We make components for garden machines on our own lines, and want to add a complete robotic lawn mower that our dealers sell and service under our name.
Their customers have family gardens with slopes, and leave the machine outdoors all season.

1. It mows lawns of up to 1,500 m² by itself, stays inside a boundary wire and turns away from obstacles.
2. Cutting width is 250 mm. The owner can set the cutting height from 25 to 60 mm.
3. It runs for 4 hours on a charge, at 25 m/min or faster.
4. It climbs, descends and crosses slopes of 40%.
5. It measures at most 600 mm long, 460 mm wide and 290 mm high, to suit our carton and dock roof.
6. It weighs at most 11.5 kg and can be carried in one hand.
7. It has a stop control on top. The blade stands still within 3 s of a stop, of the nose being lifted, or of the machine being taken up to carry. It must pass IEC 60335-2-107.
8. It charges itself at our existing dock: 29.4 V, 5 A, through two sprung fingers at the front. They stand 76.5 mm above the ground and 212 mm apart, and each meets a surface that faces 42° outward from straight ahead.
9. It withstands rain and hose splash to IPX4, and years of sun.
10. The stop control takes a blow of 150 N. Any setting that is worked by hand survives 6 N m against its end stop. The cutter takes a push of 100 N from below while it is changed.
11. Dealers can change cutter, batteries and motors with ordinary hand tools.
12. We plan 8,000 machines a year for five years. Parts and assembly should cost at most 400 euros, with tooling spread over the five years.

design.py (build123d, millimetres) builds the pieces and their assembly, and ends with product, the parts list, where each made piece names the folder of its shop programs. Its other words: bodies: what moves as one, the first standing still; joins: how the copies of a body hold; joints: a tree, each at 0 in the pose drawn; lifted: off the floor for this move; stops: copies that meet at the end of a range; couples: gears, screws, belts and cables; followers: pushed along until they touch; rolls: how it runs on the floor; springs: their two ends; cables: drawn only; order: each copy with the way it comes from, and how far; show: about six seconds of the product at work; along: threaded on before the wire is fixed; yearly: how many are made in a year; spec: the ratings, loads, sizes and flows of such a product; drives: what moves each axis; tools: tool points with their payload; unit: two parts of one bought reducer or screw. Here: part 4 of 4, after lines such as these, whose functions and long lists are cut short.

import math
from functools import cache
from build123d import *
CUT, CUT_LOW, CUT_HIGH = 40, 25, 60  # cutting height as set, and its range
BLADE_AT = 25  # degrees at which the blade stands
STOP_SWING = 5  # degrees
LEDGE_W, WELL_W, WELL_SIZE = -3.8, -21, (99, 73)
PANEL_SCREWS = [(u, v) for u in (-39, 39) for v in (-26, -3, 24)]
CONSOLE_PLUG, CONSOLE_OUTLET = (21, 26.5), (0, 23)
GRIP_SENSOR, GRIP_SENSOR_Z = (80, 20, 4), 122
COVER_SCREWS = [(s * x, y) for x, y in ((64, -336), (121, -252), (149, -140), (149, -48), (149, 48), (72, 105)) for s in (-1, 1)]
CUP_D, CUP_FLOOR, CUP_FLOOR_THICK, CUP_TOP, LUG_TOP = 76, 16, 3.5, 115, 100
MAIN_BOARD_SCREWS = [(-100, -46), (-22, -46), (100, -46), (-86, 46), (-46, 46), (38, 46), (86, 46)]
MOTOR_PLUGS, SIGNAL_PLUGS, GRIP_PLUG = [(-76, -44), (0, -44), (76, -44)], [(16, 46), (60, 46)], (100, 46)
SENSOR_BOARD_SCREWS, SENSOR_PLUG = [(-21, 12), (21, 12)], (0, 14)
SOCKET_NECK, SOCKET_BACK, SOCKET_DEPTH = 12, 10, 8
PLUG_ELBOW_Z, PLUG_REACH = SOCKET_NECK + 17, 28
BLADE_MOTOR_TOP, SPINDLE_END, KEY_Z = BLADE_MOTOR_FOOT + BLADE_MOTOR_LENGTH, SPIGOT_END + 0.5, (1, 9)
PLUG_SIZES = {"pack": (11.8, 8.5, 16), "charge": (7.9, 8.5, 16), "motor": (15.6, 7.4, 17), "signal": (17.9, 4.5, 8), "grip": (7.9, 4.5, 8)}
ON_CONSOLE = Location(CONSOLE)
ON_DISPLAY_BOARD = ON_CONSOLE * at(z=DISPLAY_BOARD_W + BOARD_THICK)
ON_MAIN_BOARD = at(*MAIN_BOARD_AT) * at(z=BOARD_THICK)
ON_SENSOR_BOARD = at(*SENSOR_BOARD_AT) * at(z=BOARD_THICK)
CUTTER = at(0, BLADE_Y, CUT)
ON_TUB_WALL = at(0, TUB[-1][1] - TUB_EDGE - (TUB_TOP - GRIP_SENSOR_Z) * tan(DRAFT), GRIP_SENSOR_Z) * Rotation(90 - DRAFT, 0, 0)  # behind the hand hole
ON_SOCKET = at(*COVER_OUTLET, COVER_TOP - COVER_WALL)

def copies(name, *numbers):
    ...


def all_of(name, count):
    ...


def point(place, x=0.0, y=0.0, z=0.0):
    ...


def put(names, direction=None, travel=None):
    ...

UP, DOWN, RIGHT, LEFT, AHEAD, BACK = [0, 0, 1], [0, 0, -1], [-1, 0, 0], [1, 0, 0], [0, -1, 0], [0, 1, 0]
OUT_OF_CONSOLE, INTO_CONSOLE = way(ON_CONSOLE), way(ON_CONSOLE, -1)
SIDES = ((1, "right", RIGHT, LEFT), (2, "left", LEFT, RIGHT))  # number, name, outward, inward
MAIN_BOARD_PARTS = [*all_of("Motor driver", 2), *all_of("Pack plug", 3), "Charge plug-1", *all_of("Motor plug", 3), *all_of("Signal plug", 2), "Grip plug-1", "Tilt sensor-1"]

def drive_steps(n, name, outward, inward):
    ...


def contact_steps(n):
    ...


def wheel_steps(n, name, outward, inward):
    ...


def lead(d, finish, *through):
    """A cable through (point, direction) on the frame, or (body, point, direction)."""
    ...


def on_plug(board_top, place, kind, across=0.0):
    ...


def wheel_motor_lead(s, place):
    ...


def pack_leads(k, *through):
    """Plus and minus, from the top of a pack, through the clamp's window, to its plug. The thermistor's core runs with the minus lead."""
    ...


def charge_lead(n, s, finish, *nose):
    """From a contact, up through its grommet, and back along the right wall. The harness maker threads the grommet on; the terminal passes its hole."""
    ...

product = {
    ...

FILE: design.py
    # Rails   VBAT  25.9 V (29.4 full): three matched packs, by the pack leads to J1-J3 of the main board, each through its own 7 A fuse
    #         CHG   29.4 V, 5 A: nose contacts, by the charging leads to J4, through a MOSFET switch that the processor shuts only in the dock,
    #               between 0 and 45 C and until the packs are full; off the dock 24 kohm keep the contacts dead
    #         WHEEL_RAIL 5 A peak and BLADE_RAIL 5 A peak: from VBAT through relays K1 and K2; a dropped relay puts its rail on a brake resistor
    #         SWITCHED 0.2 A: from VBAT or CHG through the power latch, which the ON key or the dock sets and the processor lets go. Off, the packs give 0.03 mA
    #         12 V  0.02 A, gate drivers; 5 V 0.4 A: relays, sounder, Hall sensors; 3.3 V 0.2 A: processor, stop logic, sensors, display; a coin cell keeps the clock
    # Loads   right wheel motor, 1.3 A, 2.5 A peak, with its Hall encoder: driver U4 (5 A), motor lead to J5; left wheel motor: driver U6, motor lead to J7
    #         blade motor, 2.8 A, 5 A peak, with its Hall encoder: bridge of six 50 A MOSFETs, motor lead to J6, looped for the height's travel
    #         boundary coils and lift switch: sensor lead to J9; grip sensor: its lead to J11
    #         tilt sensor: on the main board; by the slope it gives, the processor caps the current of the wheel motors
    #         keys, display, stop switch and rain pins (on spring contacts): console lead to the socket in the inner cover, and its lead to J8
    # Stop    the stop switch, or a reset of the processor, clears a flip-flop within 1 ms and drops both relays; only the ON key sets it again
    #         the lift switch and the grip sensor clear a second one, which drops the blade's relay until the processor starts the blade anew
    #         the blade then brakes through its bridge's diodes into 1.5 ohm, at 7.5 A at first, and stands in 2 s with no help from the processor
    "cables": [
        wheel_motor_lead(-1, MOTOR_PLUGS[0]), wheel_motor_lead(1, MOTOR_PLUGS[2]),
        lead(5, "black rubber", ("cutting unit", point(CUTTER, 0, -10, BLADE_MOTOR_TOP), UP), ("cutting unit", point(CUTTER, 24, -10, CUP_TOP + 6), LEFT),
             ("cutting unit", point(CUTTER, 42, -9, CUP_TOP + 6), [1, 0.1, 0]), ([62, -108, 164], BACK), ([38, -84, 174], [-1, 0.3, 0.2]), ([15, -73, 178], [-1, 0.55, 0]),
             (on_plug(ON_MAIN_BOARD, MOTOR_PLUGS[1], "motor"), DOWN)),
        *pack_leads(0, ([-66, -221, 174], [-1, 1, 0]), ([-92, -160, 174], BACK), ([-92, -40, 175], BACK), ([-79, 11, 175], [0.5, 1, 0])),
        *pack_leads(1, ([-56, -192, 174], BACK), ([-58, 9, 176], BACK)), *pack_leads(2, ([-49, 50, 174], [0.6, -1, 0.1]), ([-39, 37, 176], [0.5, -1, 0])),
        charge_lead(0, -1, "red rubber", ([-72, -284, 122], [-0.7, 1, 0])),
        charge_lead(1, 1, "black rubber", ([47, -288, 122], [-1, 0.8, 0]), ([-45, -272, 122], [-1, 0.15, 0])),
        lead(4, "grey rubber", (on_plug(ON_SENSOR_BOARD, SENSOR_PLUG, "signal"), UP), ([16, -293, 159], [1, 0.3, 0]), ([68, -279, 152], [1, 0.6, -0.1]),
             ([110, -205, 150], [0.2, 1, 0]), ([110, -60, 164], BACK), ([76, 17, 168], [-1, 0.5, 0]), (on_plug(ON_MAIN_BOARD, SIGNAL_PLUGS[1], "signal"), DOWN)),
        lead(3, "grey rubber", (point(ON_TUB_WALL, GRIP_SENSOR[0] / 2, 0, GRIP_SENSOR[2] / 2), LEFT), ([80, 88, 124], [1, -0.2, 0.1]), ([102, 62, 146], [0, -1, 1]), ([100, 37, 165], AHEAD),
             (on_plug(ON_MAIN_BOARD, GRIP_PLUG, "grip"), DOWN)),
        # The socket's lead and the console lead each lie in a loop, so that cover and shell can be held aside to plug them in
        lead(4, "grey rubber", (point(ON_SOCKET, z=-SOCKET_BACK), DOWN), ([46, -54, 163], [-1, 0.4, 0]), ([-15, -44, 170], RIGHT), ([-45, -18, 174], BACK), ([-20, 6, 172], [1, 0.3, 0]),
             ([3, 18, 168], [1, 0.5, 0]), (on_plug(ON_MAIN_BOARD, SIGNAL_PLUGS[0], "signal"), DOWN)),
        lead(4, "grey rubber", (point(ON_SOCKET, 0, -PLUG_REACH, PLUG_ELBOW_Z), AHEAD), ([48, -132, 201], [-0.7, -1, -0.4]), ([5, -150, 193], RIGHT), ([-40, -105, 193], BACK),
             ([-40, -5, 194], BACK), ([-14, 21, 199], LEFT), (point(ON_CONSOLE, *CONSOLE_OUTLET, WELL_W - 4), OUT_OF_CONSOLE), (point(ON_CONSOLE, *CONSOLE_OUTLET, WELL_W + 1), OUT_OF_CONSOLE),
             (point(ON_DISPLAY_BOARD, CONSOLE_PLUG[0] - PLUG_SIZES["signal"][0] / 2, CONSOLE_PLUG[1], 7), LEFT)),
    ],
    "order": [
        put("Chassis-1"), put(all_of("Grommet", 2), UP, 10), *contact_steps(1), *contact_steps(2), put("Grip sensor-1", AHEAD, 8),
        *[step for side in SIDES for step in drive_steps(*side)],
        put("Wiper-1", UP, 15),
        {"group": "cutting unit", "steps": [
            put("Motor cup-1"), put("Spindle seal-1", DOWN, 10), put("Height nut-1", DOWN, 25), put("Motor seal-1", UP, 105), put(["Blade motor-1", "Blade rotor-1"], UP, 120),
            put(all_of("Motor washer", 4), DOWN, 14), put(all_of("Motor screw", 4), DOWN, 24), put("Height screw-1", UP, 55), put("Height screw seal-1", UP, 26), put("Stop nut-1", DOWN, 18),
            put("Pointer-1", UP, 16), put("Guide-1", DOWN, 105), put("Screw clip-1", RIGHT, 12)]},
        put("@cutting unit", UP, 110), put(all_of("Guide screw", 4), UP, 18),
        {"group": "fork", "steps": [put("Caster fork-1"), put("Caster stem-1", UP, 6), put("Lift magnet-1", UP, 6)]},
        {"group": "roller", "steps": [
            put("Caster wheel-1"), put(["Caster bearing outer-1", "Caster bearing inner-1"], RIGHT, 12), put("Inner sleeve-1", LEFT, 52), put(["Caster bearing outer-2", "Caster bearing inner-2"], LEFT, 12),
            put("Outer sleeve-1", RIGHT, 8), put("Outer sleeve-2", LEFT, 8)]},
        {"group": "caster", "steps": [
            put("Caster socket-1"), put("Caster bush-1", DOWN, 18), put("Caster bush-2", UP, 18), put("@fork", DOWN, 55), put("Stem clip-1", RIGHT, 16),
            put("@roller", DOWN, 50), put("Caster washer-1", RIGHT, 5), put("Caster bolt-1", RIGHT, 85),
            put("Caster washer-2", LEFT, 16), put("Caster nut-1", LEFT, 20)]},
        put("@caster", DOWN, 80), put(all_of("Caster screw", 2), DOWN, 20),
        put("Board holder-1", UP, 60), put(all_of("Holder screw", 4), UP, 60),
        {"group": "main board", "steps": [put("Main board-1"), put(MAIN_BOARD_PARTS, UP, 6)]},
        {"group": "sensor board", "steps": [put("Sensor board-1"), put("Signal plug-3", UP, 6)]},
        put("@main board", UP, 20), put("@sensor board", UP, 20), put(all_of("Board screw", len(MAIN_BOARD_SCREWS + SENSOR_BOARD_SCREWS)), UP, 14),
        put(all_of("Battery pad", 3), UP, 70), *[put(pack, UP, 70) for pack in all_of("Battery pack", 3)],
        {"group": "front clamp", "steps": [put("Battery clamp-1"), put(copies("Battery pad", 4, 5), DOWN, 70)]}, put("@front clamp", UP, 70),
        {"group": "rear clamp", "steps": [put("Battery clamp-2"), put("Battery pad-6", DOWN, 70)]}, put("@rear clamp", UP, 70), put(all_of("Clamp screw", 4), UP, 85),
        {"group": "inner cover", "steps": [
            put("Inner cover-1"), put("Cover gasket-1", DOWN, 12), put("Pointer seal-1", UP, 10), put("Console socket-1", DOWN, 16), put("Socket nut-1", UP, 12), put("Vent membrane-1", UP, 5)]},
        put("@inner cover", UP, 70), put(all_of("Cover screw", len(COVER_SCREWS)), UP, 20),
        {"group": "display board", "steps": [
            put("Display board-1"), put(["Display-1", "Signal plug-4", *all_of("Rain contact", 2)], OUT_OF_CONSOLE, 6), put(["Stop switch-1", "Stop switch plunger-1"], OUT_OF_CONSOLE, 6)]},
        {"group": "console", "steps": [
            put("Console panel-1"), put("Window-1", OUT_OF_CONSOLE, 5), put(all_of("Rain pin", 2), OUT_OF_CONSOLE, 12), put("Stop spring-1", OUT_OF_CONSOLE, 12), put("Stop button-1", OUT_OF_CONSOLE, 16),
            put("Stop pin-1", LEFT, 24), put("Stop seal-1", INTO_CONSOLE, 12), put("Stop washer-1", INTO_CONSOLE, 12), put("Stop screw-1", INTO_CONSOLE, 14), put("Keypad-1", INTO_CONSOLE, 20)]},
        {"group": "shell", "steps": [
            put("Shell-1"), put("Console grommet-1", INTO_CONSOLE, 10), put("@display board", OUT_OF_CONSOLE, 25), put("Console gasket-1", OUT_OF_CONSOLE, 8), put("@console", OUT_OF_CONSOLE, 25),
            put(all_of("Console screw", len(PANEL_SCREWS)), INTO_CONSOLE, 20)]},
        put("Console plug-1", UP, 10), put("@shell", UP, 140), put(all_of("Shell screw", 6), DOWN, 110), put("Hatch-1", UP, 40),
        *[step for side in SIDES for step in wheel_steps(*side)],
        put("Spindle key-1", [math.cos(math.radians(BLADE_AT)), math.sin(math.radians(BLADE_AT)), 0], 5), put("Blade hub-1", DOWN, 16), put("Spindle washer-1", DOWN, 6), put("Spindle screw-1", DOWN, 14),
        put("Blade-1", DOWN, 12), put(all_of("Blade washer", 4), DOWN, 6), put(all_of("Blade screw", 4), DOWN, 12),
    ],
    "show": [
        {"move": {"height screw": -2400}, "seconds": 1},
        {"move": {"roll": 600, "blade": 3600}, "seconds": 2, "steady": True},
        {"move": {"roll": 350, "blade": 5400, "caster.turn": 180}, "seconds": 1.2},
        {"move": {"roll": 750, "blade": 7920, "caster.turn": 0, "height screw": 3600}, "seconds": 1.6},
        {"move": {"stop button": STOP_SWING}, "seconds": 0.4},
    ],
    "spec": {
        "size": [415, 537, 252], "grams": 10100, "volts": 25.9, "watts": 49, "run_hours": 4,
        "ip": 24,
        "work": [{"drive": "height screw", "by": "hand", "out": "cutting height", "travel": CUT_HIGH - CUT_LOW, "newtons": 15}],
        "loads": [{"joint": "height screw", "newton_metres": 6},  # 150 N on the key's short arm, against a stop
                  {"on": "Blade hub-1", "newtons": 100, "way": UP},  # a hand that leans on the key while the blade is changed
                  {"on": "Stop button-1", "newtons": 150, "way": INTO_CONSOLE}],
    },
}
